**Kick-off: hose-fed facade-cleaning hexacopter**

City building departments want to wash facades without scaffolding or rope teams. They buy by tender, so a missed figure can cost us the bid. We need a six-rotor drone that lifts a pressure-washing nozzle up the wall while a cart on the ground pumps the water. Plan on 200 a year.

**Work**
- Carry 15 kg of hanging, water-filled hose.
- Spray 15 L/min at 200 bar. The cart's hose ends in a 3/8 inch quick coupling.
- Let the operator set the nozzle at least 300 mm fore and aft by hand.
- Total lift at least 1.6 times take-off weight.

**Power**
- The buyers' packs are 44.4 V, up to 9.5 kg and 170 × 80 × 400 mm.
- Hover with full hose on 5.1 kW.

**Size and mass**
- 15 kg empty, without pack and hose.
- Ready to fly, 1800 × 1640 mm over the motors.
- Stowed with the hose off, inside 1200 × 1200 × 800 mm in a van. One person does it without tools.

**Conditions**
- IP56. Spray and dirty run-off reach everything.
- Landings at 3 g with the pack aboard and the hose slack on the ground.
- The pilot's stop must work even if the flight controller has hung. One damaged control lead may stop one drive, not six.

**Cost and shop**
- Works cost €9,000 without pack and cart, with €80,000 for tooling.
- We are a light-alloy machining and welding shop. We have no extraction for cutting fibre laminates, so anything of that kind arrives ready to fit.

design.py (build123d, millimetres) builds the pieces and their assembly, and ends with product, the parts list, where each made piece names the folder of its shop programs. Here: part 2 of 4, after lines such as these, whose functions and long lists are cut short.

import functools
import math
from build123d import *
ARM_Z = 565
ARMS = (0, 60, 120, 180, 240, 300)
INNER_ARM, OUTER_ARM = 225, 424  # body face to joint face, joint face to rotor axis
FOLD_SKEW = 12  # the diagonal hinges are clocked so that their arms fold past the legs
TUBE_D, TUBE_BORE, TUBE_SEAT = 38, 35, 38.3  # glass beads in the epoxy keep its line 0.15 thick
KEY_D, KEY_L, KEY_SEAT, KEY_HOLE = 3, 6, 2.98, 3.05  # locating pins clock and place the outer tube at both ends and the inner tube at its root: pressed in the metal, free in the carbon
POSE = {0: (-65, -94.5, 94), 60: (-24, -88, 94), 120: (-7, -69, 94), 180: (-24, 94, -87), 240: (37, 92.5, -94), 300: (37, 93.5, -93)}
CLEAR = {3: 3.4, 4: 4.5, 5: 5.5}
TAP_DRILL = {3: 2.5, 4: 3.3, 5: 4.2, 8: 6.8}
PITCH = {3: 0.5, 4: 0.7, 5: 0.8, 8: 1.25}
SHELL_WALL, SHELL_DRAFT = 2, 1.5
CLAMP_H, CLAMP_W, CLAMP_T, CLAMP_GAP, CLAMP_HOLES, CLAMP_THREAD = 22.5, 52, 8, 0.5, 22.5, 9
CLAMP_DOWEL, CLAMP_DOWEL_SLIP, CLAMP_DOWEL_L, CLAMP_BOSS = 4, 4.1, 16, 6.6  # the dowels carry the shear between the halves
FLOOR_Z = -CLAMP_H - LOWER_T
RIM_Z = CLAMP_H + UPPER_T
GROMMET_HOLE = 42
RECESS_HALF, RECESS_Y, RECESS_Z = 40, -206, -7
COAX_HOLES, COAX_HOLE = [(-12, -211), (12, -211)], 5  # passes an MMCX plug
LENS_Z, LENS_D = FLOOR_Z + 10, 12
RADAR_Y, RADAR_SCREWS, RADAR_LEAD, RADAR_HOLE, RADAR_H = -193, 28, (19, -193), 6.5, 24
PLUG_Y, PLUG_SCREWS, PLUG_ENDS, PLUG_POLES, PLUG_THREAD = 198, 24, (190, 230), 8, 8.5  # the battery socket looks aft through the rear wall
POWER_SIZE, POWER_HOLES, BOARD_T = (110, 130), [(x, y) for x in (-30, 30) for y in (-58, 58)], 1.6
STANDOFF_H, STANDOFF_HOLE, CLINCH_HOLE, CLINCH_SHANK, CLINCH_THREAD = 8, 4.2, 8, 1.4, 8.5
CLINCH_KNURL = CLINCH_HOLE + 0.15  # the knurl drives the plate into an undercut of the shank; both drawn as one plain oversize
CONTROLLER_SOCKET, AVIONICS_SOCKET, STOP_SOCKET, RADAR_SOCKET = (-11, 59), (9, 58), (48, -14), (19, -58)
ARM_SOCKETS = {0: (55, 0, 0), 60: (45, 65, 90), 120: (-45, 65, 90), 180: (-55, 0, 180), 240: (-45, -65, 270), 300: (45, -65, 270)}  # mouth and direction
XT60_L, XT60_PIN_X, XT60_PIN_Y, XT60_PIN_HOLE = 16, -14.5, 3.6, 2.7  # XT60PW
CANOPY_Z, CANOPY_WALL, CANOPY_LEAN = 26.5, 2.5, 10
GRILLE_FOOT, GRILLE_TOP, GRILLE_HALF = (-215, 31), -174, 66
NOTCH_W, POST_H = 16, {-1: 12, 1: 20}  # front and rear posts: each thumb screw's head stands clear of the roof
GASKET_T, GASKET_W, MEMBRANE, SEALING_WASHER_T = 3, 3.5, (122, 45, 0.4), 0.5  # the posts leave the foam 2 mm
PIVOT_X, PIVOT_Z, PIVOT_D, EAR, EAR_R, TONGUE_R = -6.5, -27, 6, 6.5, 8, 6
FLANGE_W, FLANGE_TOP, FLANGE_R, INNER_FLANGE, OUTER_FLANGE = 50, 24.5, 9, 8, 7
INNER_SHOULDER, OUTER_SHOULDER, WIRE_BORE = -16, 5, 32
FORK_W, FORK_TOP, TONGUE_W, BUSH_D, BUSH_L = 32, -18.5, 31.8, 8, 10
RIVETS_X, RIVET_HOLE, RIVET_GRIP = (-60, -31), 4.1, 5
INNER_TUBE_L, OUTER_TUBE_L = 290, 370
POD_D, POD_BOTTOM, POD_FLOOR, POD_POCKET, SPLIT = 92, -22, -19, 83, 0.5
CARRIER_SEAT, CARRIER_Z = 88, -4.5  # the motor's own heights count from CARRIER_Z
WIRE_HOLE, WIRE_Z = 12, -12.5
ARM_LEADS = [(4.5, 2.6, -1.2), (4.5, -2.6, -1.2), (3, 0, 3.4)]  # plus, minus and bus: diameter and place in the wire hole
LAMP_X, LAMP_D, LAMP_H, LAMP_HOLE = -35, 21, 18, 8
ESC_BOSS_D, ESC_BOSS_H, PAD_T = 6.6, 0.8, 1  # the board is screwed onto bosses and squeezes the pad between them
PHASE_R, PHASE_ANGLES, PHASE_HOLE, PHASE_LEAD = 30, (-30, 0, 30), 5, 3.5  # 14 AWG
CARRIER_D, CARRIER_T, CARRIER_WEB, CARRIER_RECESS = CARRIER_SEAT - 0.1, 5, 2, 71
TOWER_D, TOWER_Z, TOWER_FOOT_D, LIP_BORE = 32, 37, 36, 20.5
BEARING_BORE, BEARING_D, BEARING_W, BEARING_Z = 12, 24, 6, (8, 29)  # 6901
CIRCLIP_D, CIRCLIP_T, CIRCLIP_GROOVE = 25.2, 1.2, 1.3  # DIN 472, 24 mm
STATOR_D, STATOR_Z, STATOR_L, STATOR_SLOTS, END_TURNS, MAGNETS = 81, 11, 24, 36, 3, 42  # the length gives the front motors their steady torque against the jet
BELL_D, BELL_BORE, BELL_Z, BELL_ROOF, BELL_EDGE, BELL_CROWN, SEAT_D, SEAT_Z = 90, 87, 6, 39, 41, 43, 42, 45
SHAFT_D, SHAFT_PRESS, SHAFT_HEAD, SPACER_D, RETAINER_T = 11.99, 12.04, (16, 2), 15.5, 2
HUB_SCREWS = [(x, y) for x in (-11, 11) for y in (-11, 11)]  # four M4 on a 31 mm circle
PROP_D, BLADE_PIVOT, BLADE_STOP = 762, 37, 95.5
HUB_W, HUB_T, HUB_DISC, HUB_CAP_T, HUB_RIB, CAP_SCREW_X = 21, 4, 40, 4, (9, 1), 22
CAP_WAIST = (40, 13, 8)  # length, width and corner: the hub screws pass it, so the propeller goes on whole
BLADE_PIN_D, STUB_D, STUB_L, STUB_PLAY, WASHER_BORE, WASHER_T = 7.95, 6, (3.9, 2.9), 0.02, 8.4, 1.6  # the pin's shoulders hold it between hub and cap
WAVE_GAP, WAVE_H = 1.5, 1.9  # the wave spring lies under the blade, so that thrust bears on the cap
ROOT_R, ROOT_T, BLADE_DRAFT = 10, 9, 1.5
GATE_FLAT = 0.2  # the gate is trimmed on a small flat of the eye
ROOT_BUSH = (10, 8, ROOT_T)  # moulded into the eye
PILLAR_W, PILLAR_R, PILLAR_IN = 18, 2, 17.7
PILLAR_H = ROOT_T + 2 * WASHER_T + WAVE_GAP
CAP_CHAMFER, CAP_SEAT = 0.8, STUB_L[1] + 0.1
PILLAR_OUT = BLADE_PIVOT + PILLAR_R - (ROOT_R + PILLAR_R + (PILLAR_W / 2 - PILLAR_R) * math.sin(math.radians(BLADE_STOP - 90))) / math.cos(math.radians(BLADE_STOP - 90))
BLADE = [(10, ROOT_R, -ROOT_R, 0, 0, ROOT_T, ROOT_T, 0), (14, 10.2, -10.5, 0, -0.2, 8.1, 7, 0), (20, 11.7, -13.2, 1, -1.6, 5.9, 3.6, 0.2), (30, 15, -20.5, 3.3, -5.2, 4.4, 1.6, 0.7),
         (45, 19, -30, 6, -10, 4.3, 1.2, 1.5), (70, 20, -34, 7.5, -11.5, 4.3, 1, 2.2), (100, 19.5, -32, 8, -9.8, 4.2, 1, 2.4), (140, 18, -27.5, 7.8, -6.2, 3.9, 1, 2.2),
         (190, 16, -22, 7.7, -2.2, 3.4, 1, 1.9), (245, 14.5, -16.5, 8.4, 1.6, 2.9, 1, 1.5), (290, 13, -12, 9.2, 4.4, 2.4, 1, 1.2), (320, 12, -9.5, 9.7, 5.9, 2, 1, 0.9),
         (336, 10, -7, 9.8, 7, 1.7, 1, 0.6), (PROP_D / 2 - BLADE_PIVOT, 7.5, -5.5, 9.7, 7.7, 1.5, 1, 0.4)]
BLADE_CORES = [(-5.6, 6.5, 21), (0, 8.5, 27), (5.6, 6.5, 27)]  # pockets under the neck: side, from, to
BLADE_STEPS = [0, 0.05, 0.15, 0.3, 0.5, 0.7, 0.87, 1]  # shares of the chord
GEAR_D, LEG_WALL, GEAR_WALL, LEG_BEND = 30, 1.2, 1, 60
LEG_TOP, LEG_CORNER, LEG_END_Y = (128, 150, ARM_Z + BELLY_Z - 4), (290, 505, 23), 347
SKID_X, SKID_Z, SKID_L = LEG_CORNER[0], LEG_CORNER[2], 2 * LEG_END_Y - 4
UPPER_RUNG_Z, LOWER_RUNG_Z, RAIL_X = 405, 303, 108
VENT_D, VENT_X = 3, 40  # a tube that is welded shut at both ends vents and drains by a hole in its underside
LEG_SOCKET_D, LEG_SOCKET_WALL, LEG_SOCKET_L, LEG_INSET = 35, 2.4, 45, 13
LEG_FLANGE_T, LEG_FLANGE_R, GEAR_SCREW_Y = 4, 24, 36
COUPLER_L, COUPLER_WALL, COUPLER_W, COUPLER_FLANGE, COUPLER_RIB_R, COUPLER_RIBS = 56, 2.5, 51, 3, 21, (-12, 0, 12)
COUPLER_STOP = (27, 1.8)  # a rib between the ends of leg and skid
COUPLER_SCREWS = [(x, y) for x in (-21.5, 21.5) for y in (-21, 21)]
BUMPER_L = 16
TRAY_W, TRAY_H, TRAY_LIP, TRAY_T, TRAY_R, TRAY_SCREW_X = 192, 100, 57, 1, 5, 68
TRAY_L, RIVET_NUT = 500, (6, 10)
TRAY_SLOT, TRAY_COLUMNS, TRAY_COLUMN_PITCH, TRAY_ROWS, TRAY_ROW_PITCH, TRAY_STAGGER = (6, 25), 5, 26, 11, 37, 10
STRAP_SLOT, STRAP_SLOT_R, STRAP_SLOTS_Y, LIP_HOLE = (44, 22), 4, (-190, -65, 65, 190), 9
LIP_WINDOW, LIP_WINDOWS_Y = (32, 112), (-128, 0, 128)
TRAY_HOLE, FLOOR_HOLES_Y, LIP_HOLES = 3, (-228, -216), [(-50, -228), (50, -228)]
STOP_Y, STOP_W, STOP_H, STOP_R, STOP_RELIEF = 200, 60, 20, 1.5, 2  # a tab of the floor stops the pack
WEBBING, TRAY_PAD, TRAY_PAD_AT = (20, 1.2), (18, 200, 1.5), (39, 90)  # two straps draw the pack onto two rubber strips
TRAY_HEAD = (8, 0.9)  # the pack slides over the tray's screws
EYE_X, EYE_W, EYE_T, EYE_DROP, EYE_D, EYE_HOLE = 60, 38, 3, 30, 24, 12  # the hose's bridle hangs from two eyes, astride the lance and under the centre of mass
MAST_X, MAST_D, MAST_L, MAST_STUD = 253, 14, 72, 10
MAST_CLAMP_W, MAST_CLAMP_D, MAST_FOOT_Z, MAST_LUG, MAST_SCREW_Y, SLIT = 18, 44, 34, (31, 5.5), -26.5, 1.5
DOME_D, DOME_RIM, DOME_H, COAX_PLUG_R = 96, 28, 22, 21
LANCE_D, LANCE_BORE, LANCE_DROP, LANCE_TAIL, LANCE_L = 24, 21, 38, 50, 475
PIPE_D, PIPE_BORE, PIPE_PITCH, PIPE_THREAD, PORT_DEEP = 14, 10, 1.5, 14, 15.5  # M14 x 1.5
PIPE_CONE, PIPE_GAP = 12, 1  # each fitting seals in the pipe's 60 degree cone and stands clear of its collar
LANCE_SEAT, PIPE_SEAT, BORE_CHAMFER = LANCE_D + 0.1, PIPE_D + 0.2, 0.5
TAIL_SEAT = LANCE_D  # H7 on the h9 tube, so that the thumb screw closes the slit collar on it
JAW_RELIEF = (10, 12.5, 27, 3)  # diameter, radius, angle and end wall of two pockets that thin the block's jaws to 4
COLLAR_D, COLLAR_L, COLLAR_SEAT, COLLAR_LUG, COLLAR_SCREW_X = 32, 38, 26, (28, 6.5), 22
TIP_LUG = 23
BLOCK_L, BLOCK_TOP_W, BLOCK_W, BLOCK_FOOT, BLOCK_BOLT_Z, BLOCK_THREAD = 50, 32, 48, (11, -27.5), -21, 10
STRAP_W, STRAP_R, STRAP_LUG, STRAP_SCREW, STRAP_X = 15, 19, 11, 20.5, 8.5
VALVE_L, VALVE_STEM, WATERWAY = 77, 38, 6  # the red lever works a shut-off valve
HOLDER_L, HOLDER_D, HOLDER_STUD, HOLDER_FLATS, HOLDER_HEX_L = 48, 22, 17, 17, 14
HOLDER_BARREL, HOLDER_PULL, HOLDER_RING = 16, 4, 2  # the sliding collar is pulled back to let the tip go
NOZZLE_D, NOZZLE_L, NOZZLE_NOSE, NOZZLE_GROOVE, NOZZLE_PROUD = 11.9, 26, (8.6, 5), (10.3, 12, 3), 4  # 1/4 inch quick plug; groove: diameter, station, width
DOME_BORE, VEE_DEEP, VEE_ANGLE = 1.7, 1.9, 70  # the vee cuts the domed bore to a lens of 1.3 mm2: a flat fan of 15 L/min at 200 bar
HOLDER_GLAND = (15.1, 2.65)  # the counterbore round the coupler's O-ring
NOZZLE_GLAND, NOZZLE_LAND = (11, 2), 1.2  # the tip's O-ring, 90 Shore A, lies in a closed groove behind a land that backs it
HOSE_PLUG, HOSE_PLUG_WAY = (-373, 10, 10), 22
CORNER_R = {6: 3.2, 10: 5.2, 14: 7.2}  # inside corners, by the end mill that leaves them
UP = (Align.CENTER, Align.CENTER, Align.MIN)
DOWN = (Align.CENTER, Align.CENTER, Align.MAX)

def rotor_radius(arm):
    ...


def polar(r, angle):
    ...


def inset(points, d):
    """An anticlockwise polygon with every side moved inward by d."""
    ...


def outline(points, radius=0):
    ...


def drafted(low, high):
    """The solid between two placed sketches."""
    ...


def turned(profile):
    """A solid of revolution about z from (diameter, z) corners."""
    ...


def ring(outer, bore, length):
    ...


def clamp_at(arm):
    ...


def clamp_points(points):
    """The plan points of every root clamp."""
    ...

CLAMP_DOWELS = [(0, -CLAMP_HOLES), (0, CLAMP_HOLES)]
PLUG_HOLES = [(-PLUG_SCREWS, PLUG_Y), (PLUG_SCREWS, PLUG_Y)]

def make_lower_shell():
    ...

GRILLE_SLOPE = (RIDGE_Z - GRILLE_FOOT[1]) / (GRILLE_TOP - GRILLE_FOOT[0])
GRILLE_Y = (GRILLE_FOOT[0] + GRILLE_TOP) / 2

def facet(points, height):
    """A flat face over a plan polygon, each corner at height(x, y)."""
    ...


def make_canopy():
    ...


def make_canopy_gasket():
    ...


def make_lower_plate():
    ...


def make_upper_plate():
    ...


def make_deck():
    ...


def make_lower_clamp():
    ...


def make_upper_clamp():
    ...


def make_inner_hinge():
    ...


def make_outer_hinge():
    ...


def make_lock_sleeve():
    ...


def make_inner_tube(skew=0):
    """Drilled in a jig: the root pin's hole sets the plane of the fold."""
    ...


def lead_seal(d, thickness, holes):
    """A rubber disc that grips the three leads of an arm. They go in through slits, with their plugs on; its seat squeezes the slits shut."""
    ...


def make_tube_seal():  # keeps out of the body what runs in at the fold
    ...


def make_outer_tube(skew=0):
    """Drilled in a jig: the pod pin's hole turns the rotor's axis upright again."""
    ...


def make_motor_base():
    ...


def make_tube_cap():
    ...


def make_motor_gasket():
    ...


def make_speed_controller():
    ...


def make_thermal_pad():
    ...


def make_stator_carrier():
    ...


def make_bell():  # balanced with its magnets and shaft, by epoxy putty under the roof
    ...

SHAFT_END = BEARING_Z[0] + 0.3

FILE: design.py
SHAFT_OUTSIDE = [(SHAFT_D - 1, SHAFT_END), (SHAFT_D, SHAFT_END + 0.5), (SHAFT_D, BELL_ROOF), (SHAFT_PRESS, BELL_ROOF + 0.3), (SHAFT_PRESS, SEAT_Z), (SHAFT_HEAD[0] - 0.05, SEAT_Z),
                 (SHAFT_HEAD[0] - 0.05, SEAT_Z + SHAFT_HEAD[1] - 0.4), (SHAFT_HEAD[0] - 0.85, SEAT_Z + SHAFT_HEAD[1])]
SHAFT_THREAD, SHAFT_DRILL = 11, 14


def make_shaft():
    bore = [(TAP_DRILL[5], SHAFT_END + SHAFT_DRILL), (TAP_DRILL[5], SHAFT_END + SHAFT_THREAD), (5, SHAFT_END + SHAFT_THREAD), (5, SHAFT_END)]
    return turned(SHAFT_OUTSIDE + [(0, SEAT_Z + SHAFT_HEAD[1]), (0, SHAFT_END + SHAFT_DRILL)] + bore)


BEARING_GAP = BEARING_Z[1] - BEARING_Z[0] - BEARING_W
# outside, bore, length
INNER_SPACER = (SPACER_D, 12.2, BEARING_GAP)
BELL_SPACER, RETAINER = (SPACER_D, 12.2, BELL_ROOF - BEARING_Z[1] - BEARING_W), (SPACER_D, CLEAR[5], RETAINER_T)


def make_inner_spacer():
    return ring(*INNER_SPACER)


def make_bell_spacer():
    return ring(*BELL_SPACER)


def make_retainer():
    return ring(*RETAINER)


def make_stator():
    with BuildPart() as stator:
        with BuildSketch():
            Circle(STATOR_D / 2)
            Circle(TOWER_D / 2 + 0.02, mode=Mode.SUBTRACT)
            with PolarLocations(STATOR_D / 2, STATOR_SLOTS):
                Rectangle(3, 2, mode=Mode.SUBTRACT)
            with PolarLocations(22, 8):
                Circle(3.5, mode=Mode.SUBTRACT)
        extrude(amount=STATOR_L)
        with BuildSketch(Plane.XY.offset(-END_TURNS)):
            with PolarLocations(33.5, STATOR_SLOTS):
                Rectangle(10.5, 4.6)
        extrude(amount=STATOR_L + 2 * END_TURNS)
    return stator.part


def make_magnet_ring():
    with BuildPart() as rotor:
        with BuildSketch():
            Circle(BELL_BORE / 2 - 0.03)
            Circle(STATOR_D / 2 + 0.4, mode=Mode.SUBTRACT)
            with PolarLocations(STATOR_D / 2 + 0.5, MAGNETS):
                Rectangle(3, 1, mode=Mode.SUBTRACT)
        extrude(amount=STATOR_L + 2)
    return rotor.part


def make_lamp():
    with BuildPart() as lamp:
        Cylinder(LAMP_D / 2, LAMP_H, align=DOWN)
        fillet(lamp.edges().sort_by(Axis.Z)[0], 5)
        Cylinder(LAMP_HOLE / 2 - 0.05, POD_FLOOR - POD_BOTTOM, align=UP)
    return lamp.part


# ======== Propeller
def hub_sketch():
    with BuildSketch() as sketch:
        SlotCenterToCenter(2 * BLADE_PIVOT, HUB_W)
        Circle(HUB_DISC / 2)
        fillet(sketch.vertices().filter_by(lambda v: abs(abs(v.Y) - HUB_W / 2) < 0.01 and abs(v.X) < HUB_DISC / 2), 8)
    return sketch.sketch


def pillar_sketch():
    with BuildSketch() as sketch:
        with GridLocations(PILLAR_IN + PILLAR_OUT, 0, 2, 1):
            RectangleRounded(PILLAR_OUT - PILLAR_IN, PILLAR_W, PILLAR_R)
    return sketch.sketch


def make_hub():
    with BuildPart() as hub:
        extrude(hub_sketch(), amount=HUB_T, dir=(0, 0, 1))
        extrude(pillar_sketch(), amount=HUB_T + PILLAR_H, dir=(0, 0, 1))
        Hole(SHAFT_HEAD[0] / 2)
        with Locations(*HUB_SCREWS):
            Hole(CLEAR[4] / 2)
        with Locations((-CAP_SCREW_X, 0), (CAP_SCREW_X, 0)):
            Hole(4 / 2)
        with Locations((-BLADE_PIVOT, 0), (BLADE_PIVOT, 0)):
            Hole(STUB_D / 2)
    return hub.part


def hub_cap_sketch():
    length, width, corner = CAP_WAIST
    with BuildSketch() as sketch:
        SlotCenterToCenter(2 * BLADE_PIVOT, HUB_W)
        with GridLocations(0, width + HUB_W, 1, 2):
            RectangleRounded(length, HUB_W, corner, mode=Mode.SUBTRACT)
    return sketch.sketch


def make_hub_cap():
    with BuildPart() as cap:
        extrude(hub_cap_sketch(), amount=HUB_CAP_T, dir=(0, 0, 1))
        chamfer(cap.edges().group_by(Axis.Z)[-1], CAP_CHAMFER)
        with BuildSketch(Plane.XY.offset(HUB_CAP_T)):
            SlotCenterToCenter(2 * CAP_SCREW_X, HUB_RIB[0])
        extrude(amount=HUB_RIB[1])
        with Locations((-CAP_SCREW_X, 0), (CAP_SCREW_X, 0)):
            Hole(CLEAR[4] / 2)
        with Locations((-BLADE_PIVOT, 0), (BLADE_PIVOT, 0)):
            Cylinder(STUB_D / 2, CAP_SEAT, align=UP, mode=Mode.SUBTRACT)
    return cap.part


STUB, PIN_TOP = STUB_D - STUB_PLAY, PILLAR_H - 0.1
BLADE_PIN = [(STUB - 0.6, -STUB_L[0]), (STUB, 0.3 - STUB_L[0]), (STUB, 0), (BLADE_PIN_D - 0.6, 0), (BLADE_PIN_D, 0.3),
             (BLADE_PIN_D, PIN_TOP - 0.3), (BLADE_PIN_D - 0.6, PIN_TOP), (STUB, PIN_TOP), (STUB, PILLAR_H + STUB_L[1] - 0.3), (STUB - 0.6, PILLAR_H + STUB_L[1])]


def make_blade_pin():
    return turned([(0, BLADE_PIN[0][1]), *BLADE_PIN, (0, BLADE_PIN[-1][1])])


def blade_line(row, share):
    """Points from the leading to the trailing edge of a section: share 0 is its underside, 1 its top."""
    s, lead, trail, z_lead, z_trail, thick, edge, camber = row
    draft = share * edge * math.tan(math.radians(BLADE_DRAFT))
    points = []
    for t in BLADE_STEPS:
        depth = edge + (thick - edge) * math.sin(math.pi * t ** 0.62)
        points.append((s, lead - draft + (trail - lead + 2 * draft) * t, z_lead + (z_trail - z_lead) * t + 4 * camber * t * (1 - t) + (share - 0.5) * depth))
    return points


def blade_section(row):
    under, top = blade_line(row, 0), blade_line(row, 1)
    return Wire([Edge.make_spline(under, parameters=BLADE_STEPS), Edge.make_line(under[-1], top[-1]), Edge.make_spline(top, parameters=BLADE_STEPS), Edge.make_line(top[0], under[0])])


def blade_core(y, start, end):
    """A drafted pocket whose floor follows the blade's top."""
    plan = [(start, y - 1.3), (end, y - 1.3), (end, y + 1.3), (start, y + 1.3)]
    return drafted(facet(inset(plan, -0.2), lambda x, _: -ROOT_T), facet(plan, lambda x, _: 2.4 - (0.11 - 0.004 * y) * x))


@functools.cache
def make_blade_ccw():  # blades are conditioned, weighed and paired within 0.1 g
    neck, draft = BLADE[0][0], ROOT_T * math.tan(math.radians(BLADE_DRAFT))

    def root(r):
        with BuildSketch() as sketch:
            Circle(r)
            Rectangle(neck, 2 * r, align=(Align.MIN, Align.CENTER))
            with Locations((GATE_FLAT - r, 0)):
                Rectangle(r, r, align=(Align.MAX, Align.CENTER), mode=Mode.SUBTRACT)
        return sketch.sketch

    with BuildPart() as blade:
        add(drafted(Pos(0, 0, -ROOT_T / 2) * root(ROOT_R), Pos(0, 0, ROOT_T / 2) * root(ROOT_R - draft)))
        Hole(ROOT_BUSH[0] / 2)
        loft([Face(blade_section(row)) for row in BLADE])
        add([blade_core(*pocket) for pocket in BLADE_CORES], mode=Mode.SUBTRACT)
    return blade.part


def make_blade_cw():
    with BuildPart() as blade:
        add(mirror(make_blade_ccw(), Plane.XZ, mode=Mode.PRIVATE))
    return blade.part


# ======== Landing gear
LEG_WAY = (Vector(LEG_TOP) - Vector(LEG_CORNER)).normalized()  # up the rear right leg
LEG_ANGLE = math.degrees(math.acos(-LEG_WAY.Y))  # between leg and skid
LEG_SPLAY = math.degrees(math.atan2(-LEG_WAY.X, LEG_WAY.Z))
LEG_TANGENT = LEG_BEND / math.tan(math.radians(LEG_ANGLE / 2))
LEG_FOOT = LEG_CORNER[1] - LEG_TANGENT - LEG_END_Y
LEG_STRAIGHT = (Vector(LEG_TOP) - Vector(LEG_CORNER)).length - LEG_TANGENT - LEG_INSET
LEG_LEAN = math.degrees(math.acos(LEG_WAY.Z))
RUNG_COPE = math.degrees(math.asin(-LEG_WAY.X))


def leg_at(z):
    return Vector(LEG_CORNER) + LEG_WAY * ((z - SKID_Z) / LEG_WAY.Z)


RUNG_Y = leg_at(UPPER_RUNG_Z).Y
TRAY_SCREWS = [(x, y) for x in (-TRAY_SCREW_X, TRAY_SCREW_X) for y in (-RUNG_Y, RUNG_Y)]
COPE_END = 5  # a coped tube stops this far short of the axis that it meets


def make_leg():
    """From the skid end along +x, then up and back over it."""
    with BuildPart() as leg:
        with BuildLine(Plane.XZ):
            foot = Line((0, 0), (LEG_FOOT, 0))
            bend = JernArc(foot @ 1, foot % 1, LEG_BEND, 180 - LEG_ANGLE)
            Line(bend @ 1, bend @ 1 + (bend % 1) * LEG_STRAIGHT)
        with BuildSketch(Plane.YZ):
            Circle(GEAR_D / 2)
            Circle(GEAR_D / 2 - LEG_WALL, mode=Mode.SUBTRACT)
        sweep()
    return leg.part


def coped_tube(half, lean, hole_d, holes):
    """A tube along x between two others that cross it at -half and half and lean together toward +z."""
    with BuildPart() as tube:
        with Locations(Pos(COPE_END - half, 0, 0) * Rot(0, 90, 0)):
            add(ring(GEAR_D, GEAR_D - 2 * GEAR_WALL, 2 * (half - COPE_END)))
        with Locations(Pos(half, 0, 0) * Rot(0, -lean, 0), Pos(-half, 0, 0) * Rot(0, lean, 0)):
            Cylinder(GEAR_D / 2 + 0.05, 3 * GEAR_D, mode=Mode.SUBTRACT)
        for place in holes:
            with Locations(place):
                Cylinder(hole_d / 2, GEAR_D, align=UP, mode=Mode.SUBTRACT)
    return tube.part


RUNG_RAKE = math.degrees(math.atan2(-LEG_WAY.Y, LEG_WAY.Z))
RUNG_VENT, RAIL_VENT = 180 - RUNG_RAKE, 90  # about the tube, from +z to what is its underside in the gear


def make_upper_rung():
    return coped_tube(leg_at(UPPER_RUNG_Z).X, RUNG_COPE, RIVET_NUT[0], [Pos(x, 0, 0) * Rot(-RUNG_RAKE, 0, 0) for x in (-TRAY_SCREW_X, TRAY_SCREW_X)])


def make_lower_rung():
    return coped_tube(leg_at(LOWER_RUNG_Z).X, RUNG_COPE, VENT_D, [Pos(VENT_X, 0, 0) * Rot(RUNG_VENT, 0, 0)])


def make_rail():
    return coped_tube(RUNG_Y, 0, VENT_D, [Pos(VENT_X, 0, 0) * Rot(RAIL_VENT, 0, 0)])


def make_hose_bar():
    return coped_tube(RAIL_X, 0, VENT_D, [Pos(VENT_X, 0, 0) * Rot(RAIL_VENT, 0, 0)])


def make_hose_eye():
    with BuildPart() as eye:
        with BuildSketch():
            Polygon((-EYE_W / 2, 0), (-EYE_W / 2, -10), (-EYE_D / 2, -EYE_DROP), (EYE_D / 2, -EYE_DROP), (EYE_W / 2, -10), (EYE_W / 2, 0), align=None)
            Circle(GEAR_D / 2 + 0.05, mode=Mode.SUBTRACT)
            with Locations((0, -EYE_DROP)):
                Circle(EYE_D / 2)
                Circle(EYE_HOLE / 2, mode=Mode.SUBTRACT)
        extrude(amount=EYE_T)
    return eye.part


def make_skid():
    return ring(GEAR_D, GEAR_D - 2 * GEAR_WALL, SKID_L)


def make_leg_socket():
    with BuildPart() as socket:
        with Locations((0, 0, -LEG_SOCKET_L)):
            add(ring(LEG_SOCKET_D, LEG_SOCKET_D - 2 * LEG_SOCKET_WALL, 2 * LEG_SOCKET_L))
        split(bisect_by=Plane.XY.rotated((0, LEG_LEAN, 0)), keep=Keep.BOTTOM)
    return socket.part


def make_leg_flange():
    with BuildPart() as flange:
        with BuildSketch():
            Circle(LEG_FLANGE_R)
            with Locations((0, -GEAR_SCREW_Y / 2)):
                SlotCenterToCenter(GEAR_SCREW_Y, LEG_FLANGE_R, rotation=90)
            with Locations((0, -GEAR_SCREW_Y)):
                Circle(CLEAR[5] / 2, mode=Mode.SUBTRACT)
            Circle(4, mode=Mode.SUBTRACT)  # vents the leg while it is welded
        extrude(amount=LEG_FLANGE_T)
    return flange.part


def coupler_form():
    """A coupler half before its seat and holes; the skid lies along y."""
    r, end = GEAR_D / 2 + COUPLER_WALL, COUPLER_L / 2
    with BuildPart() as form:
        with Locations(Rot(-90, 0, 0)):
            add(turned([(0, -end), (2 * r - 6, -end), (2 * r, 0.3 - end), (2 * r, end - 0.3), (2 * r - 6, end), (0, end)]))
            for y in COUPLER_RIBS:
                add(turned([(0, y - 1.6), (2 * COUPLER_RIB_R, y - 1), (2 * COUPLER_RIB_R, y + 1), (0, y + 1.6)]))
        split(bisect_by=Plane.XY.offset(SPLIT))
        with BuildSketch(Plane.XY.offset(SPLIT)):
            RectangleRounded(COUPLER_W, COUPLER_L, 4)
        extrude(amount=COUPLER_FLANGE)
    return form.part


def coupler_seat():
    (d, width), end = COUPLER_STOP, COUPLER_L / 2
    half = [(d, width / 2 - 0.1), (GEAR_D, width / 2), (GEAR_D, end), (0, end)]
    return Rot(90, 0, 0) * turned([(d, -z) for d, z in reversed(half)] + half)


def make_coupler_half():
    with BuildPart() as half:
        add(coupler_form())
        add(coupler_seat(), mode=Mode.SUBTRACT)
        with Locations(*COUPLER_SCREWS):
            Hole(CLEAR[3] / 2)
    return half.part


def make_bumper():
    with BuildPart() as bumper:
        add(ring(2 * SKID_Z, GEAR_D - 0.4, BUMPER_L))
        fillet(bumper.edges().filter_by(GeomType.CIRCLE).group_by(SortBy.RADIUS)[-1], 3)
    return bumper.part


TRAY_SLOTS = [((c - (TRAY_COLUMNS - 1) / 2) * TRAY_COLUMN_PITCH, (r - (TRAY_ROWS - 1) / 2) * TRAY_ROW_PITCH - TRAY_STAGGER * (c % 2)) for c in range(TRAY_COLUMNS) for r in range(TRAY_ROWS - 1)]
FLOOR_HOLES = [(x, y) for x in (-TRAY_SCREW_X, TRAY_SCREW_X) for y in FLOOR_HOLES_Y]
STOP_ROOT = STOP_Y - STOP_R - STOP_RELIEF


def stop_cut_sketch():
    """What is cut from the floor round its tab."""
    with BuildSketch() as sketch:
        with Locations((0, STOP_ROOT)):
            Rectangle(STOP_W + 2 * STOP_RELIEF, TRAY_L / 2, align=(Align.CENTER, Align.MIN))
            Rectangle(STOP_W, STOP_RELIEF, align=(Align.CENTER, Align.MIN), mode=Mode.SUBTRACT)
    return sketch.sketch


def make_tray():
    with BuildPart() as tray:
        with BuildSketch(Plane.XZ):
            with Locations((0, TRAY_H / 2)):
                RectangleRounded(TRAY_W, TRAY_H, TRAY_R + TRAY_T)
                RectangleRounded(TRAY_W - 2 * TRAY_T, TRAY_H - 2 * TRAY_T, TRAY_R, mode=Mode.SUBTRACT)
            with Locations((0, TRAY_H)):
                Rectangle(TRAY_W - 2 * TRAY_LIP, 10, mode=Mode.SUBTRACT)
        extrude(amount=TRAY_L / 2, both=True)
        with BuildSketch():
            with Locations(*TRAY_SLOTS):
                RectangleRounded(*TRAY_SLOT, 1)
            with Locations(*TRAY_SCREWS):
                Circle(CLEAR[4] / 2)
            with Locations(*FLOOR_HOLES):
                Circle(TRAY_HOLE / 2)
            add(stop_cut_sketch())
        extrude(amount=TRAY_T, mode=Mode.SUBTRACT)
        with BuildSketch(Plane.YZ):
            with Locations((STOP_Y - STOP_R, STOP_R + TRAY_T)):
                Circle(STOP_R + TRAY_T)
                Circle(STOP_R, mode=Mode.SUBTRACT)
                Rectangle(STOP_H, STOP_H, align=(Align.MIN, Align.MAX), mode=Mode.INTERSECT)
            with Locations((STOP_Y, STOP_H)):
                Rectangle(TRAY_T, STOP_H - STOP_R - TRAY_T, align=(Align.MIN, Align.MAX))
        extrude(amount=STOP_W / 2, both=True)
        with Locations(*[(x, y, TRAY_H) for x, y in LIP_HOLES]):
            Hole(TRAY_HOLE / 2, TRAY_T)
        with Locations(*[(x, y, TRAY_H) for x, y in TRAY_SCREWS]):
            Hole(LIP_HOLE / 2, TRAY_T)
        with BuildSketch(Plane.XY.offset(TRAY_H)):
            with Locations(*[(x, y) for x in (-TRAY_SCREW_X, TRAY_SCREW_X) for y in LIP_WINDOWS_Y]):
                RectangleRounded(*LIP_WINDOW, 8)
        extrude(amount=-TRAY_T, mode=Mode.SUBTRACT)
        with BuildSketch(Plane.YZ):
            with Locations(*[(y, TRAY_H / 2) for y in STRAP_SLOTS_Y]):
                RectangleRounded(*STRAP_SLOT[::-1], STRAP_SLOT_R)
        extrude(amount=TRAY_W, both=True, mode=Mode.SUBTRACT)
    return tray.part


def make_tray_pad():
    with BuildPart() as pad:
        with BuildSketch():
            RectangleRounded(*TRAY_PAD[:2], 4)
        extrude(amount=TRAY_PAD[2])
    return pad.part


def make_battery_strap():  # round the floor and through two slots, drawn tight on the empty tray
    (width, t), (high, wide) = WEBBING, STRAP_SLOT
    slot = (TRAY_H - high) / 2 + STRAP_SLOT_R - math.sqrt(STRAP_SLOT_R ** 2 - (STRAP_SLOT_R - (wide - width) / 2) ** 2)  # its edges lie in the slot's lower corners
    with BuildPart() as strap:
        with BuildSketch(Plane.XZ):
            with Locations((0, slot / 2)):
                Rectangle(TRAY_W + 2 * t, slot + 2 * t)
                Rectangle(TRAY_W, slot, mode=Mode.SUBTRACT)
            with Locations((TRAY_W / 4, slot + t)):
                Rectangle(20, 4)  # the buckle
        extrude(amount=width / 2, both=True)
        for r, side in ((TRAY_R + TRAY_T, TRAY_W / 2), (TRAY_R + TRAY_T + t, TRAY_W / 2 + t)):
            fillet(strap.edges().filter_by(Axis.Y).filter_by(lambda e: abs(abs(e.center().X) - side) < 0.01 and e.center().Z < t), r)
    return strap.part


# ======== Antennas
def mast_clamp_sketch():
    with BuildSketch() as sketch:
        Circle(MAST_CLAMP_D / 2)
        Rectangle(MAST_CLAMP_W, MAST_FOOT_Z, align=(Align.CENTER, Align.MIN))
        Rectangle(MAST_LUG[0], 2 * MAST_LUG[1], align=(Align.MAX, Align.CENTER))
        fillet(sketch.vertices().filter_by(lambda v: abs(math.hypot(v.X, v.Y) - MAST_CLAMP_D / 2) < 0.01 and v.X < MAST_CLAMP_W), CORNER_R[6])
    return sketch.sketch


def make_mast_clamp():
    with BuildPart() as clamp:
        extrude(Plane.YZ * mast_clamp_sketch(), amount=MAST_CLAMP_W / 2, both=True)
        Cylinder(TUBE_D / 2, MAST_CLAMP_W, rotation=(0, 90, 0), mode=Mode.SUBTRACT)
        Cylinder(8 / 2, MAST_FOOT_Z, align=UP, mode=Mode.SUBTRACT)
        with Locations((0, MAST_SCREW_Y)):
            Box(MAST_CLAMP_W, 20, SLIT, mode=Mode.SUBTRACT)
            Cylinder(CLEAR[3] / 2, 10, align=UP, mode=Mode.SUBTRACT)
            Cylinder(3 / 2, 10, align=DOWN, mode=Mode.SUBTRACT)
    return clamp.part


def stud_profile(d, pitch, length, relief):
    """A threaded stud from its tip (z = 0) to its shoulder, with chamfer and relief."""
    root = d - 1.4 * pitch
    return [(root, 0), (d, 0.7 * pitch), (d, length - relief), (root, length - relief), (root, length)]


MAST_END = stud_profile(8, PITCH[8], MAST_STUD, 2) + [(MAST_D - 1, MAST_STUD), (MAST_D, MAST_STUD + 0.5)]


def make_mast():
    return turned([(0, -MAST_STUD), *[(d, z - MAST_STUD) for d, z in MAST_END], *[(d, MAST_L + MAST_STUD - z) for d, z in reversed(MAST_END)], (0, MAST_L + MAST_STUD)])


def make_antenna_base():
    with BuildPart() as base:
        add(turned([(8, 0), (22, 0), (30, 8), (DOME_D - 12, DOME_RIM - 7), (DOME_D, DOME_RIM - 2), (DOME_D, DOME_RIM), (0, DOME_RIM), (0, 11), (8, 11)]))
        with Locations((COAX_PLUG_R, 0, 14)):
            Cylinder(6, 24, align=DOWN)
            Cylinder(3, 42, align=DOWN)
    return base.part


def make_antenna_dome():
    with BuildPart() as dome:
        with BuildSketch(Plane.XZ):
            Ellipse(DOME_D / 2, DOME_H)
            Rectangle(DOME_D, DOME_D, align=(Align.MIN, Align.MIN), mode=Mode.INTERSECT)
        revolve(axis=Axis.Z)
    return dome.part


# ======== Lance; its pieces lie along z, with y upward
def lance_block_sketch():
    top, (foot, bottom) = LANCE_DROP - SPLIT, BLOCK_FOOT
    half = [(foot, bottom), (foot, -11.5), (BLOCK_W / 2, -4), (BLOCK_W / 2, 0), (BLOCK_TOP_W / 2, 16), (BLOCK_TOP_W / 2, top)]
    with BuildSketch() as sketch:
        Polygon(*half, *[(-x, y) for x, y in reversed(half)], align=None)
        fillet(sketch.vertices().filter_by(lambda v: round(v.Y, 1) in (half[1][1], half[4][1])), CORNER_R[14])
    return sketch.sketch


STRAP_SCREWS = [(x, z) for x in (-STRAP_X, STRAP_X) for z in (-STRAP_SCREW, STRAP_SCREW)]
JAW_POCKETS = [polar(JAW_RELIEF[1], a) for a in (JAW_RELIEF[2], 180 - JAW_RELIEF[2])]


def make_lance_block():
    with BuildPart() as block:
        extrude(lance_block_sketch(), amount=BLOCK_L / 2, both=True)
        with Locations((0, 0, BLOCK_L / 2), Pos(0, 0, -BLOCK_L / 2) * Rot(180, 0, 0)):
            CounterSinkHole(LANCE_SEAT / 2, LANCE_SEAT / 2 + BORE_CHAMFER, counter_sink_angle=90)
        with Locations(*[(x, y, -BLOCK_L / 2) for x, y in JAW_POCKETS]):
            Cylinder(JAW_RELIEF[0] / 2, BLOCK_L - JAW_RELIEF[3], align=UP, mode=Mode.SUBTRACT)
        Box(SLIT, LANCE_DROP, BLOCK_L, align=(Align.CENTER, Align.MAX, Align.CENTER), mode=Mode.SUBTRACT)
        with Locations(Pos(0, LANCE_DROP, 0) * Rot(0, 90, 0)):
            Hole(GEAR_D / 2)
        with Locations(Pos(0, BLOCK_BOLT_Z, 0) * Rot(0, 90, 0)):
            Hole(CLEAR[5] / 2)
        with Locations(*[Pos(x, LANCE_DROP - SPLIT, z) * Rot(-90, 0, 0) for x, z in STRAP_SCREWS]):
            CounterBoreHole(TAP_DRILL[4] / 2, 4 / 2, BLOCK_THREAD, BLOCK_THREAD + 3)
    return block.part


def strap_sketch():
    with BuildSketch() as sketch:
        Circle(STRAP_R)
        Rectangle(BLOCK_L, 2 * STRAP_LUG)
        fillet(sketch.vertices().filter_by(lambda v: abs(v.Y - STRAP_LUG) < 0.01 and abs(v.X) < STRAP_R), CORNER_R[6])
        with Locations((0, SPLIT)):
            Rectangle(2 * BLOCK_L, BLOCK_L, align=(Align.CENTER, Align.MAX), mode=Mode.SUBTRACT)
        Circle(GEAR_D / 2, mode=Mode.SUBTRACT)
    return sketch.sketch


def make_rung_strap():
    with BuildPart() as strap:
        extrude(strap_sketch(), amount=STRAP_W / 2, both=True)
        with Locations(*[Pos(x, 0, 0) * Rot(90, 0, 0) for x in (-STRAP_SCREW, STRAP_SCREW)]):
            Hole(CLEAR[4] / 2)
    return strap.part


def collar_sketch(lug):
    with BuildSketch() as sketch:
        Circle(COLLAR_D / 2)
        Rectangle(lug, 2 * COLLAR_LUG[1], align=(Align.MIN, Align.CENTER))
        fillet(sketch.vertices().filter_by(lambda v: 0 < v.X < COLLAR_D / 2), CORNER_R[10])
    return sketch.sketch


def collar_body(lug, seat):
    with BuildPart() as collar:
        extrude(collar_sketch(lug), amount=COLLAR_L, dir=(0, 0, 1))
        with Locations(Rot(180, 0, 0)):
            CounterSinkHole(seat / 2, seat / 2 + BORE_CHAMFER, COLLAR_SEAT, 90)
        with Locations((0, 0, COLLAR_L)):
            CounterSinkHole(PIPE_SEAT / 2, PIPE_SEAT / 2 + BORE_CHAMFER, counter_sink_angle=90)
    return collar.part


def make_tip_collar():
    with BuildPart() as collar:
        add(collar_body(TIP_LUG, LANCE_SEAT))
        with Locations(Pos(0, 0, COLLAR_L / 2) * Rot(0, 90, 0)):
            Cylinder(4 / 2, TIP_LUG, align=UP, mode=Mode.SUBTRACT)
    return collar.part


def make_tail_collar():
    with BuildPart() as collar:
        add(collar_body(COLLAR_LUG[0], TAIL_SEAT))
        Box(COLLAR_D, SLIT, COLLAR_L, align=(Align.MIN, Align.CENTER, Align.MIN), mode=Mode.SUBTRACT)
        with Locations(Pos(COLLAR_SCREW_X, 0, COLLAR_L / 2) * Rot(90, 0, 0)):
            Cylinder(CLEAR[4] / 2, 10, align=UP, mode=Mode.SUBTRACT)
            Cylinder(4 / 2, 10, align=DOWN, mode=Mode.SUBTRACT)
    return collar.part


def make_lance_tube():
    return ring(LANCE_D, LANCE_BORE, LANCE_L)


PIPE_L = LANCE_L + 2 * (COLLAR_L - COLLAR_SEAT + PIPE_GAP + PIPE_THREAD)
CONE_DEEP = (PIPE_CONE - PIPE_BORE) / 2 / math.tan(math.radians(30))
# a port's floor, with the nipple that seats in the pipe's cone
PORT = [(WATERWAY, PIPE_THREAD - CONE_DEEP), (PIPE_BORE, PIPE_THREAD - CONE_DEEP), (PIPE_CONE, PIPE_THREAD), (PIPE_CONE, PORT_DEEP), (PIPE_D, PORT_DEEP)]


def make_lance_pipe():
    return turned([(PIPE_CONE, 0), (PIPE_D, 0), (PIPE_D, PIPE_L), (PIPE_CONE, PIPE_L), (PIPE_BORE, PIPE_L - CONE_DEEP), (PIPE_BORE, CONE_DEEP)])


VALVE_OUTLET = VALVE_L - HOLDER_STUD - PIPE_PITCH


def make_valve_body():
    gland, deep = HOLDER_GLAND
    with BuildPart() as valve:
        add(turned([(PIPE_D, 0), (30, 0), (30, 26), (28, 26), (28, 52), (20, VALVE_L), (gland, VALVE_L), (gland, VALVE_L - deep), (PIPE_D, VALVE_L - deep),
                    (PIPE_D, VALVE_OUTLET), (WATERWAY, VALVE_OUTLET), *PORT]))
        with Locations((10, 0, 1)):
            Box(16, 16, VALVE_STEM + 8, align=(Align.MIN, Align.CENTER, Align.MIN))
        with Locations(*[Pos(21, 8, z) * Rot(-90, 0, 0) for z in (10, 18)]):
            Cylinder(2.5, 1.5, align=UP)
        with Locations(Pos(-8, 0, VALVE_STEM) * Rot(0, 90, 0)):
            Cylinder(5.5, 40, align=UP, mode=Mode.SUBTRACT)
    return valve.part

def make_valve_lever():
    """Plug, stem and cranked handle; the stem lies along x."""
    with BuildPart() as lever:
        with Locations(Pos(-7.95, 0, 0) * Rot(0, 90, 0)):
            Cylinder(5.47, 40, align=UP)
        Hole(WATERWAY / 2)
        with Locations(Pos(30, 0, 0) * Rot(0, 48, 0)):
            Cylinder(3.5, 38, align=UP)
            with Locations((0, 0, 38)):
                Sphere(4.5)
    return lever.part


NOZZLE_Z = HOLDER_L + NOZZLE_PROUD - NOZZLE_L
GLAND_Z = NOZZLE_Z + NOZZLE_NOSE[1] - NOZZLE_LAND


def make_nozzle_holder():
    """The quick coupler's body, with the six balls that lock the tip."""
    (gland, width), mouth, throat = NOZZLE_GLAND, NOZZLE_D + 0.1, NOZZLE_NOSE[0] + 0.1
    stud = [(d, z - HOLDER_STUD) for d, z in stud_profile(PIPE_D, PIPE_PITCH, HOLDER_STUD, HOLDER_GLAND[1])]
    with BuildPart() as holder:
        add(turned([*stud, (HOLDER_BARREL, 0), (HOLDER_BARREL, HOLDER_L - HOLDER_RING), (HOLDER_BARREL + 1.5, HOLDER_L - HOLDER_RING), (HOLDER_BARREL + 1.5, HOLDER_L - 0.5), (HOLDER_BARREL, HOLDER_L),
                    (mouth + 1, HOLDER_L), (mouth, HOLDER_L - 0.5), (mouth, GLAND_Z + NOZZLE_LAND), (throat, GLAND_Z + NOZZLE_LAND), (throat, GLAND_Z), (gland, GLAND_Z), (gland, GLAND_Z - width),
                    (throat, GLAND_Z - width), (throat, NOZZLE_Z - 0.5), (WATERWAY, NOZZLE_Z - 0.5), (WATERWAY, -HOLDER_STUD)]))
        with BuildSketch():
            RegularPolygon(HOLDER_FLATS / 2, 6, major_radius=False)
            Circle(WATERWAY / 2, mode=Mode.SUBTRACT)
        extrude(amount=HOLDER_HEX_L)
        with Locations((0, 0, NOZZLE_Z + NOZZLE_GROOVE[1])), PolarLocations(mouth / 2 + 0.6, 6):
            Sphere(1.25)
    return holder.part


def make_holder_collar():
    start, end = HOLDER_HEX_L + HOLDER_PULL, HOLDER_L - HOLDER_RING
    ribs = [(d, z + dz) for z in (start + 4, start + 9) for d, dz in ((19, 0), (18, 0.5), (19, 1))]
    return turned([(HOLDER_BARREL + 0.1, start), (19, start), *ribs, (19, 34), (HOLDER_D, 35.5), (HOLDER_D, 41), (19, 42.5), (19, end), (HOLDER_BARREL + 0.1, end)])


def make_nozzle():  # a push-in fan tip
    (nose, shoulder), (root, groove, width), crown = NOZZLE_NOSE, NOZZLE_GROOVE, NOZZLE_L - VEE_DEEP
    half = VEE_DEEP * math.tan(math.radians(VEE_ANGLE / 2))
    with BuildPart() as nozzle:
        add(turned([(5, 0), (nose - 1, 0), (nose, 1), (nose, shoulder), (NOZZLE_D - 1.4, shoulder), (NOZZLE_D, shoulder + 1.5), (NOZZLE_D, groove - width / 2), (root, groove - 0.7), (root, groove + 0.7),
                    (NOZZLE_D, groove + width / 2), (NOZZLE_D, NOZZLE_L - 0.5), (NOZZLE_D - 1, NOZZLE_L), (0, NOZZLE_L), (0, crown), (DOME_BORE, crown), (DOME_BORE, crown - 2), (5, crown - 4)]))
        with Locations((0, 0, crown)):
            Sphere(DOME_BORE / 2, mode=Mode.SUBTRACT)
        with BuildSketch(Plane.YZ):
            Polygon((0, crown + 0.05), (half, NOZZLE_L), (-half, NOZZLE_L), align=None)
        extrude(amount=NOZZLE_D, both=True, mode=Mode.SUBTRACT)
    return nozzle.part


def make_hose_nut():  # the swivel nut and its nipple are drawn as one
    with BuildPart() as nut:
        with BuildSketch():
            RegularPolygon(9.5, 6, major_radius=False)
        extrude(amount=PORT_DEEP + 3)
        Cylinder(8, 44, align=UP)
        add(turned([(PIPE_D, 0), (0, 0), (0, 44), (WATERWAY, 44), *PORT]), mode=Mode.SUBTRACT)
    return nut.part


def make_hose_plug():  # 3/8 inch quick coupling
    return turned([(WATERWAY, 0), (15, 0), (15, 32), (12, 33), (12, 36), (19, 37), (19, 50), (20, 51), (20, 66), (15, 68), (15, 73), (12, 75), (15, 77), (15, 84), (12, 86), (WATERWAY, 86)])


def make_cam_lever():
    """Bolt along -z from the face that bears; the cam and its handle stand above."""
    with BuildPart() as lever:
        Cylinder(5 / 2, 30, align=DOWN)
        Cylinder(5, 10, align=UP)
        with BuildSketch(Plane.XZ):
            with Locations((0, 16)):
                Circle(7)
            Polygon((0, 18), (-20, 18), (-52, 30), (-52, 32.5), (-20, 21.5), (0, 23), align=None)
        extrude(amount=4.5, both=True)
    return lever.part


# ======== Standard parts
def screw(kind, d, length):
    """ISO 4762 cap, ISO 7380 button, ISO 10642 countersunk, ultra-low head and DIN 464 thumb screws."""
    key = {"cap": {3: 2.5, 4: 3, 5: 4}, "button": {3: 2, 4: 2.5, 5: 3}, "sunk": {3: 2}, "low": {4: 2}}.get(kind, {}).get(d)
    head = {"cap": [(d, 0), ({3: 5.5, 4: 7, 5: 8.5}[d], 0), ({3: 5.5, 4: 7, 5: 8.5}[d], 0.9 * d), (1.6 * d, d)],
            "button": [(d, 0), (1.9 * d, 0), (1.9 * d, 0.08 * d), (1.6 * d, 0.32 * d), (0.8 * d, 0.55 * d)],
            "low": [(d, 0), (TRAY_HEAD[0], 0), (TRAY_HEAD[0], 0.2), (TRAY_HEAD[0] - 2.4, TRAY_HEAD[1])],
            "sunk": [(d, -0.62 * d), (2.24 * d, 0)],
            "thumb": [(d, 0), (2 * d, 0), (2 * d, d + 2), (4 * d, d + 2), (4 * d, 1.7 * d + 3)]}[kind]
    with BuildPart() as part:
        add(turned([(0, -length), (0.78 * d, -length), (d, 0.12 * d - length), *head, (0, head[-1][1])]))
        if key:
            with BuildSketch(Plane.XY.offset(head[-1][1])):
                RegularPolygon(key / 2, 6, major_radius=False)
            extrude(amount=-0.35 * d, mode=Mode.SUBTRACT)
    return part.part


def lock_nut(d):  # ISO 10511
    flats, hexagon, height = {3: (5.5, 2.4, 4), 4: (7, 3.2, 5), 5: (8, 4.7, 6.2)}[d]
    with BuildPart() as nut:
        with BuildSketch():
            RegularPolygon(flats / 2, 6, major_radius=False)
        extrude(amount=hexagon)
        Cylinder(0.47 * flats, height, align=UP)
        Hole(d / 2)
    return nut.part


def hex_spacer(length, stud=0):
    with BuildPart() as spacer:
        with BuildSketch():
            RegularPolygon(5.5 / 2, 6, major_radius=False)
        extrude(amount=length)
        with Locations((0, 0, length)):
            Hole(3 / 2, 9)
        Cylinder(3 / 2, stud or 9, align=DOWN if stud else UP, mode=Mode.ADD if stud else Mode.SUBTRACT)
    return spacer.part


def make_clinch_nut():
    return turned([(5, -CLINCH_SHANK), (CLINCH_KNURL, -CLINCH_SHANK), (CLINCH_KNURL, 0), (9.5, 0), (9.5, 2.5), (7, 2.5), (7, CLINCH_THREAD + 1.5), (0, CLINCH_THREAD + 1.5), (0, CLINCH_THREAD), (5, CLINCH_THREAD)])


def make_rivet():
    return turned([(0, -RIVET_GRIP - 2.4), (4, -RIVET_GRIP - 1.9), (7, -RIVET_GRIP), (4, -RIVET_GRIP), (4, 0), (7, 0), (4, 1.9), (0, 2.4)])


def make_pivot_screw():  # ISO 7379
    with BuildPart() as pin:
        add(turned([(0, -FLANGE_W - 9.6), (5, -FLANGE_W - 9.6), (5, -FLANGE_W - 0.1), (PIVOT_D - 0.04, -FLANGE_W - 0.1), (PIVOT_D - 0.04, 0), (10, 0), (10, 4), (9, 4.5), (0, 4.5)]))
        with BuildSketch(Plane.XY.offset(4.5)):
            RegularPolygon(1.5, 6, major_radius=False)
        extrude(amount=-2.5, mode=Mode.SUBTRACT)
    return pin.part


def o_ring(bore, cord):
    with BuildPart() as seal:
        Torus((bore + cord) / 2, cord / 2)
    return seal.part


def dowel(d, length):  # ISO 2338
    return turned([(0, 0), (0.8 * d, 0), (d, 0.1 * d), (d, length - 0.1 * d), (0.8 * d, length), (0, length)])


def wave_spring(outer, bore):  # one of its turns, near its fitted height
    rise, strip, half = (WAVE_H - 0.25) / 2, 0.25, math.ceil(outer / 2) + 1
    wave = [(x, WAVE_H / 2 + rise * math.cos(math.pi * x / (outer / 2 - 1))) for x in range(-half, half + 1)]
    with BuildPart() as spring:
        with BuildSketch(Plane.XZ):
            with BuildLine():
                under, top = (Spline(*[(x, z + side * strip / 2) for x, z in wave]) for side in (-1, 1))
                Line(under @ 0, top @ 0)
                Line(under @ 1, top @ 1)
            make_face()
        extrude(amount=half, both=True)
        with Locations((0, 0, -1)):
            add(ring(outer, bore, WAVE_H + 2), mode=Mode.INTERSECT)
    return spring.part


def make_circlip():
    with BuildPart() as clip:
        add(ring(CIRCLIP_D, 21, CIRCLIP_T))
        Box(CIRCLIP_D, 6, CIRCLIP_T, align=(Align.MIN, Align.CENTER, Align.MIN), mode=Mode.SUBTRACT)
    return clip.part


def grommet(hole, bore, flange, length):
    return turned([(bore, -length), (hole, -length), (hole, 0), (flange, 0), (flange - 1, 1.5), (bore, 1.5)])


def cased(size, sockets=(), radius=3):
    """A cased module standing on z = 0, with a keyed socket at each (x, y, z) on its sides."""
    with BuildPart() as case:
        with BuildSketch():
            RectangleRounded(size[0], size[1], radius)
        extrude(amount=size[2])
        for place in sockets:
            with Locations(place):
                Box(7, 7, 5)
    return case.part


def make_radar():
    with BuildPart() as radar:
        with Locations((0, 0, -RADAR_H)):
            add(cased((74, 20, RADAR_H)))
        with Locations((-RADAR_SCREWS, 0), (RADAR_SCREWS, 0)):
            Hole(3 / 2, 7)
    return radar.part


def make_camera():
    with BuildPart() as camera:
        add(cased((20, 20, 20), radius=2))
        with Locations(Pos(0, -10, 10) * Rot(90, 0, 0)):
            Cylinder(LENS_D / 2, 9, align=UP)
    return camera.part


def make_battery_socket():
    start, end = PLUG_ENDS
    with BuildPart() as plug:
        with BuildSketch(Plane.XZ.offset(-end)):
            Circle(TUBE_D / 2)
        extrude(amount=end - start)
        with Locations((0, PLUG_Y, -CLAMP_H)):
            add(cased((2 * PLUG_SCREWS + 10, 2 * (PLUG_Y - start), PLUG_THREAD + 3)))
        with Locations(*[(x, y, -CLAMP_H) for x, y in PLUG_HOLES]):
            Cylinder(3 / 2, PLUG_THREAD, align=UP, mode=Mode.SUBTRACT)
        with BuildSketch(Plane.XZ.offset(-end)):
            with Locations((-PLUG_POLES, 0), (PLUG_POLES, 0)):
                Circle(6)
            with Locations((0, 14)):
                Rectangle(5, 5)  # the key
        extrude(amount=20, mode=Mode.SUBTRACT)
    return plug.part


def xt60_section(w):
    """The keyed section of an XT60 connector across x, w inside its shroud."""
    half = [(7.75, 2.4), (5.45, 0.1), (-7.75, 0.1)]
    return Plane.YZ * outline(inset([*half[::-1], *[(y, 8.2 - z) for y, z in half]], w))


def make_arm_socket():  # XT60PW-F
    with BuildPart() as socket:
        with Locations((-XT60_L / 2, 0, 0)):
            Box(9, 15.5, 8.2, align=(Align.MAX, Align.CENTER, Align.MIN))
        extrude(xt60_section(0.97), amount=XT60_L / 2, dir=(-1, 0, 0))
    return socket.part


def make_arm_plug():  # XT60-M
    with BuildPart() as plug:
        extrude(xt60_section(0), amount=XT60_L / 2, both=True)
        extrude(xt60_section(1), amount=XT60_L / 2, dir=(-1, 0, 0), mode=Mode.SUBTRACT)
    return plug.part


def make_helical_antenna():
    with BuildPart() as antenna:
        Cylinder(8, 54, align=UP)
        fillet(antenna.edges().sort_by(Axis.Z)[-1], 3)
    return antenna.part


# ======== Places
BODY = Pos(0, 0, ARM_Z)
FLIP, ALONG_X = Rot(180, 0, 0), Rot(0, 90, 0)
SKEW = {a: FOLD_SKEW * {0: 0, 60: 1, 120: -1}[a % 180] for a in ARMS}
TUBE_KINDS = {0: "", FOLD_SKEW: " right", -FOLD_SKEW: " left"}  # the tubes of an arm are drilled for its skew
FACE = {a: BODY * Rot(0, 0, a) * Pos(rotor_radius(a) - OUTER_ARM - INNER_ARM, 0, 0) for a in ARMS}
HINGE = {a: FACE[a] * Pos(INNER_ARM, 0, 0) * Rot(SKEW[a], 0, 0) for a in ARMS}
PIN = {a: HINGE[a] * Pos(PIVOT_X, 0, PIVOT_Z) * Rot(90, 0, 0) for a in ARMS}
MOTOR = {a: FACE[a] * Pos(INNER_ARM + OUTER_ARM, 0, 0) for a in ARMS}
CARRIER = {a: MOTOR[a] * Pos(0, 0, CARRIER_Z) for a in ARMS}
ROTOR = {a: CARRIER[a] * Rot(0, 0, POSE[a][0] - a) for a in ARMS}
PIVOTS = [(a, end) for a in ARMS for end in (0, 1)]
PIVOT = {(a, end): ROTOR[a] * Rot(0, 0, 180 * end) * Pos(BLADE_PIVOT, 0, SEAT_Z + HUB_T) for a, end in PIVOTS}
BLADE_AT = {(a, end): PIVOT[a, end] * Pos(0, 0, WAVE_GAP + WASHER_T + ROOT_T / 2) * Rot(0, 0, POSE[a][1 + end]) for a, end in PIVOTS}
CORNERS = [(-1, -1), (1, -1), (-1, 1), (1, 1)]
LEG_UP = {(x, y): Vector(x * LEG_WAY.X, y * LEG_WAY.Y, LEG_WAY.Z) for x, y in CORNERS}
FOOT = {(x, y): Pos(x * SKID_X, y * LEG_END_Y, SKID_Z) for x, y in CORNERS}
LEG_HEAD = {(x, y): Vector(x * LEG_TOP[0], y * LEG_TOP[1], LEG_TOP[2]) for x, y in CORNERS}
SOCKET = {c: Plane(LEG_HEAD[c], x_dir=Vector(0, 0, 1) - LEG_UP[c] * LEG_WAY.Z, z_dir=LEG_UP[c]).location for c in CORNERS}
COUPLER = {(x, y): FOOT[x, y] * Pos(0, -y, 0) for x, y in CORNERS}
TRAY = Pos(0, 0, UPPER_RUNG_Z + GEAR_D / 2)
LANCE = Pos(0, 0, LOWER_RUNG_Z - LANCE_DROP) * Rot(90, 0, 0)
BLOCK = LANCE * Pos(0, 0, leg_at(LOWER_RUNG_Z).Y)
TAIL = LANCE * Pos(0, 0, LANCE_TAIL + COLLAR_SEAT) * Rot(0, 180, 0)
TIP = LANCE * Pos(0, 0, LANCE_TAIL + LANCE_L - COLLAR_SEAT)
VALVE, HOSE_NUT = (collar * Pos(0, 0, COLLAR_L + PIPE_GAP) for collar in (TIP, TAIL))
MAST = [BODY * Pos(x, 0, 0) for x in (-MAST_X, MAST_X)]
DOME = [m * Pos(0, 0, MAST_FOOT_Z + MAST_L) * Rot(0, 0, turn) for m, turn in zip(MAST, (220, 20))]
GRILLE = BODY * Pos(0, GRILLE_Y - 1.6, GRILLE_FOOT[1] + (GRILLE_Y - 1.6 - GRILLE_FOOT[0]) * GRILLE_SLOPE) * Rot(math.degrees(math.atan(GRILLE_SLOPE)), 0, 0)
POWER = BODY * Pos(0, 0, FLOOR_Z + STANDOFF_H)
ARM_SOCKET = {a: POWER * Pos(x, y, BOARD_T) * Rot(0, 0, turn) for a, (x, y, turn) in ARM_SOCKETS.items()}
DECK_AT = BODY * Pos(0, 0, CLAMP_H + STANDOFF_H)
ESC_Z = POD_FLOOR + ESC_BOSS_H
PLUG = Pos(HOSE_PLUG) * Rot(0, 0, HOSE_PLUG_WAY) * Rot(90, 0, 0)


def rung_at(z, side):
    return Rot(0, 0, 90 - 90 * side) * Pos(0, leg_at(z).Y, z) * Rot(RUNG_RAKE, 0, 0)


def at(points, z):
    return [Pos(x, y, z) for x, y in points]


PIN_HEAD = {a: PIN[a] * (FLIP if a in (120, 180, 240) else Pos()) for a in ARMS}  # every head faces the same flank as its mirror twin
CAMERA_Y = RECESS_Y + SHELL_WALL + 11.5
# size, sockets and plan position of the cased avionics
CASES = {"Flight controller": ((56, 84, 22), [(x, y, 8) for x in (-28, 28) for y in (-30, -6, 18)] + [(x, 42, 8) for x in (CONTROLLER_SOCKET[0], AVIONICS_SOCKET[0])], (0, 0)),
         "RTK receiver": ((64, 44, 14), [(-12, -22, 7), (12, -22, 7), (20, 22, 7)], (0, -120)),
         "4G module": ((44, 34, 12), [(-22, 0, 6), (22, -6, 6), (0, -17, 6)], (-98, 0)),
         "Control receiver": ((44, 34, 12), [(-22, -6, 6), (22, 0, 6), (0, -17, 6)], (98, 0))}
CASE_AT = {name: BODY * Pos(*case[2], RIM_Z) for name, case in CASES.items()}


if __name__ == "__main__":
    lower_clamp, upper_clamp, hose_eye, tray_pad, battery_strap = make_lower_clamp(), make_upper_clamp(), make_hose_eye(), make_tray_pad(), make_battery_strap()
    inner_tubes, outer_tubes = ({skew: make(skew) for skew in TUBE_KINDS} for make in (make_inner_tube, make_outer_tube))
    inner_hinge, outer_hinge, sleeve, rivet, pivot_screw, sleeve_ring = make_inner_hinge(), make_outer_hinge(), make_lock_sleeve(), make_rivet(), make_pivot_screw(), o_ring(40, 1.5)
    motor_base, tube_cap, motor_gasket, esc, thermal_pad, lamp = make_motor_base(), make_tube_cap(), make_motor_gasket(), make_speed_controller(), make_thermal_pad(), make_lamp()
    carrier, stator, magnet_ring, bell, shaft, circlip = make_stator_carrier(), make_stator(), make_magnet_ring(), make_bell(), make_shaft(), make_circlip()
    inner_spacer, bell_spacer, retainer = make_inner_spacer(), make_bell_spacer(), make_retainer()
    hub, hub_cap, blade_ccw, blade_cw = make_hub(), make_hub_cap(), make_blade_ccw(), make_blade_cw()
    leg, upper_rung, lower_rung, rail, skid = make_leg(), make_upper_rung(), make_lower_rung(), make_rail(), make_skid()
    leg_socket, leg_flange, coupler, bumper = make_leg_socket(), make_leg_flange(), make_coupler_half(), make_bumper()
    mast_clamp, mast, antenna_base, antenna_dome, helical = make_mast_clamp(), make_mast(), make_antenna_base(), make_antenna_dome(), make_helical_antenna()
    strap, arm_socket, arm_plug = make_rung_strap(), make_arm_socket(), make_arm_plug()
    outer_ring, inner_ring, bush = ring(BEARING_D, 16.4, BEARING_W), ring(15.8, BEARING_BORE, BEARING_W), ring(BUSH_D + 0.02, PIVOT_D, BUSH_L)
    nylon_washer, wave_washer, sealing_washer = ring(16, WASHER_BORE, WASHER_T), wave_spring(15, WASHER_BORE), ring(7, 3.2, SEALING_WASHER_T)
    blade_pin, blade_bush, preload_spring = make_blade_pin(), ring(*ROOT_BUSH), wave_spring(BEARING_D - 0.4, 20.4)
    clamp_dowel, locating_pin = dowel(CLAMP_DOWEL, CLAMP_DOWEL_L), dowel(KEY_D, KEY_L)
    standoff, clinch_nut = ring(STANDOFF_HOLE, 3, STANDOFF_H), make_clinch_nut()
    spacer, front_post, rear_post = hex_spacer(2 * CLAMP_H), hex_spacer(POST_H[-1], 8), hex_spacer(POST_H[1], 8)
    arm_grommet, wire_grommet, tube_seal = grommet(GROMMET_HOLE + 0.4, TUBE_D - 1, 47, 4), lead_seal(WIRE_HOLE + 0.6, 5, ARM_LEADS), make_tube_seal()
    phase_grommet, coax_grommet = grommet(PHASE_HOLE + 0.3, PHASE_LEAD, 7, CARRIER_WEB), grommet(COAX_HOLE + 0.3, 2.5, 7, SHELL_WALL)
    sunk_3x10, cap_3x30, cap_3x10, cap_3x12 = screw("sunk", 3, 10), screw("cap", 3, 30), screw("cap", 3, 10), screw("cap", 3, 12)
    button_3x5, button_3x6, button_3x8, button_3x10 = (screw("button", 3, n) for n in (5, 6, 8, 10))
    button_4x10, button_4x12, button_4x20 = (screw("button", 4, n) for n in (10, 12, 20))
    button_3x12, low_4x10 = screw("button", 3, 12), screw("low", 4, 10)
    button_5x10, thumb_3, thumb_4, thumb_5 = screw("button", 5, 10), screw("thumb", 3, 8), screw("thumb", 4, 12), screw("thumb", 5, 16)
    nut_3, nut_5, rivet_nut = lock_nut(3), lock_nut(5), ring(RIVET_NUT[0], 4, RIVET_NUT[1])
    across_tube, tube_mouth = Plane.YZ.location, INNER_ARM + INNER_SHOULDER - INNER_TUBE_L

    assembly = Compound(children=[
        BODY * make_lower_shell(),  # Lower shell-1
        BODY * make_canopy(),  # Canopy-1
        GRILLE * Pos(0, 0, -CANOPY_WALL - MEMBRANE[2]) * cased(MEMBRANE),  # Vent membrane-1
        BODY * Pos(0, 0, RIM_Z) * make_canopy_gasket(),  # Canopy gasket-1
        BODY * Pos(0, 0, FLOOR_Z) * make_lower_plate(),  # Lower plate-1
        BODY * Pos(0, 0, CLAMP_H) * make_upper_plate(),  # Upper plate-1
        DECK_AT * make_deck(),  # Deck-1
        *[BODY * clamp_at(a) * FLIP * lower_clamp for a in ARMS],  # Lower clamp
        *[BODY * clamp_at(a) * upper_clamp for a in ARMS],  # Upper clamp
        *[BODY * p * clamp_dowel for p in at(clamp_points(CLAMP_DOWELS), -CLAMP_DOWEL_L / 2)],  # Clamp dowel
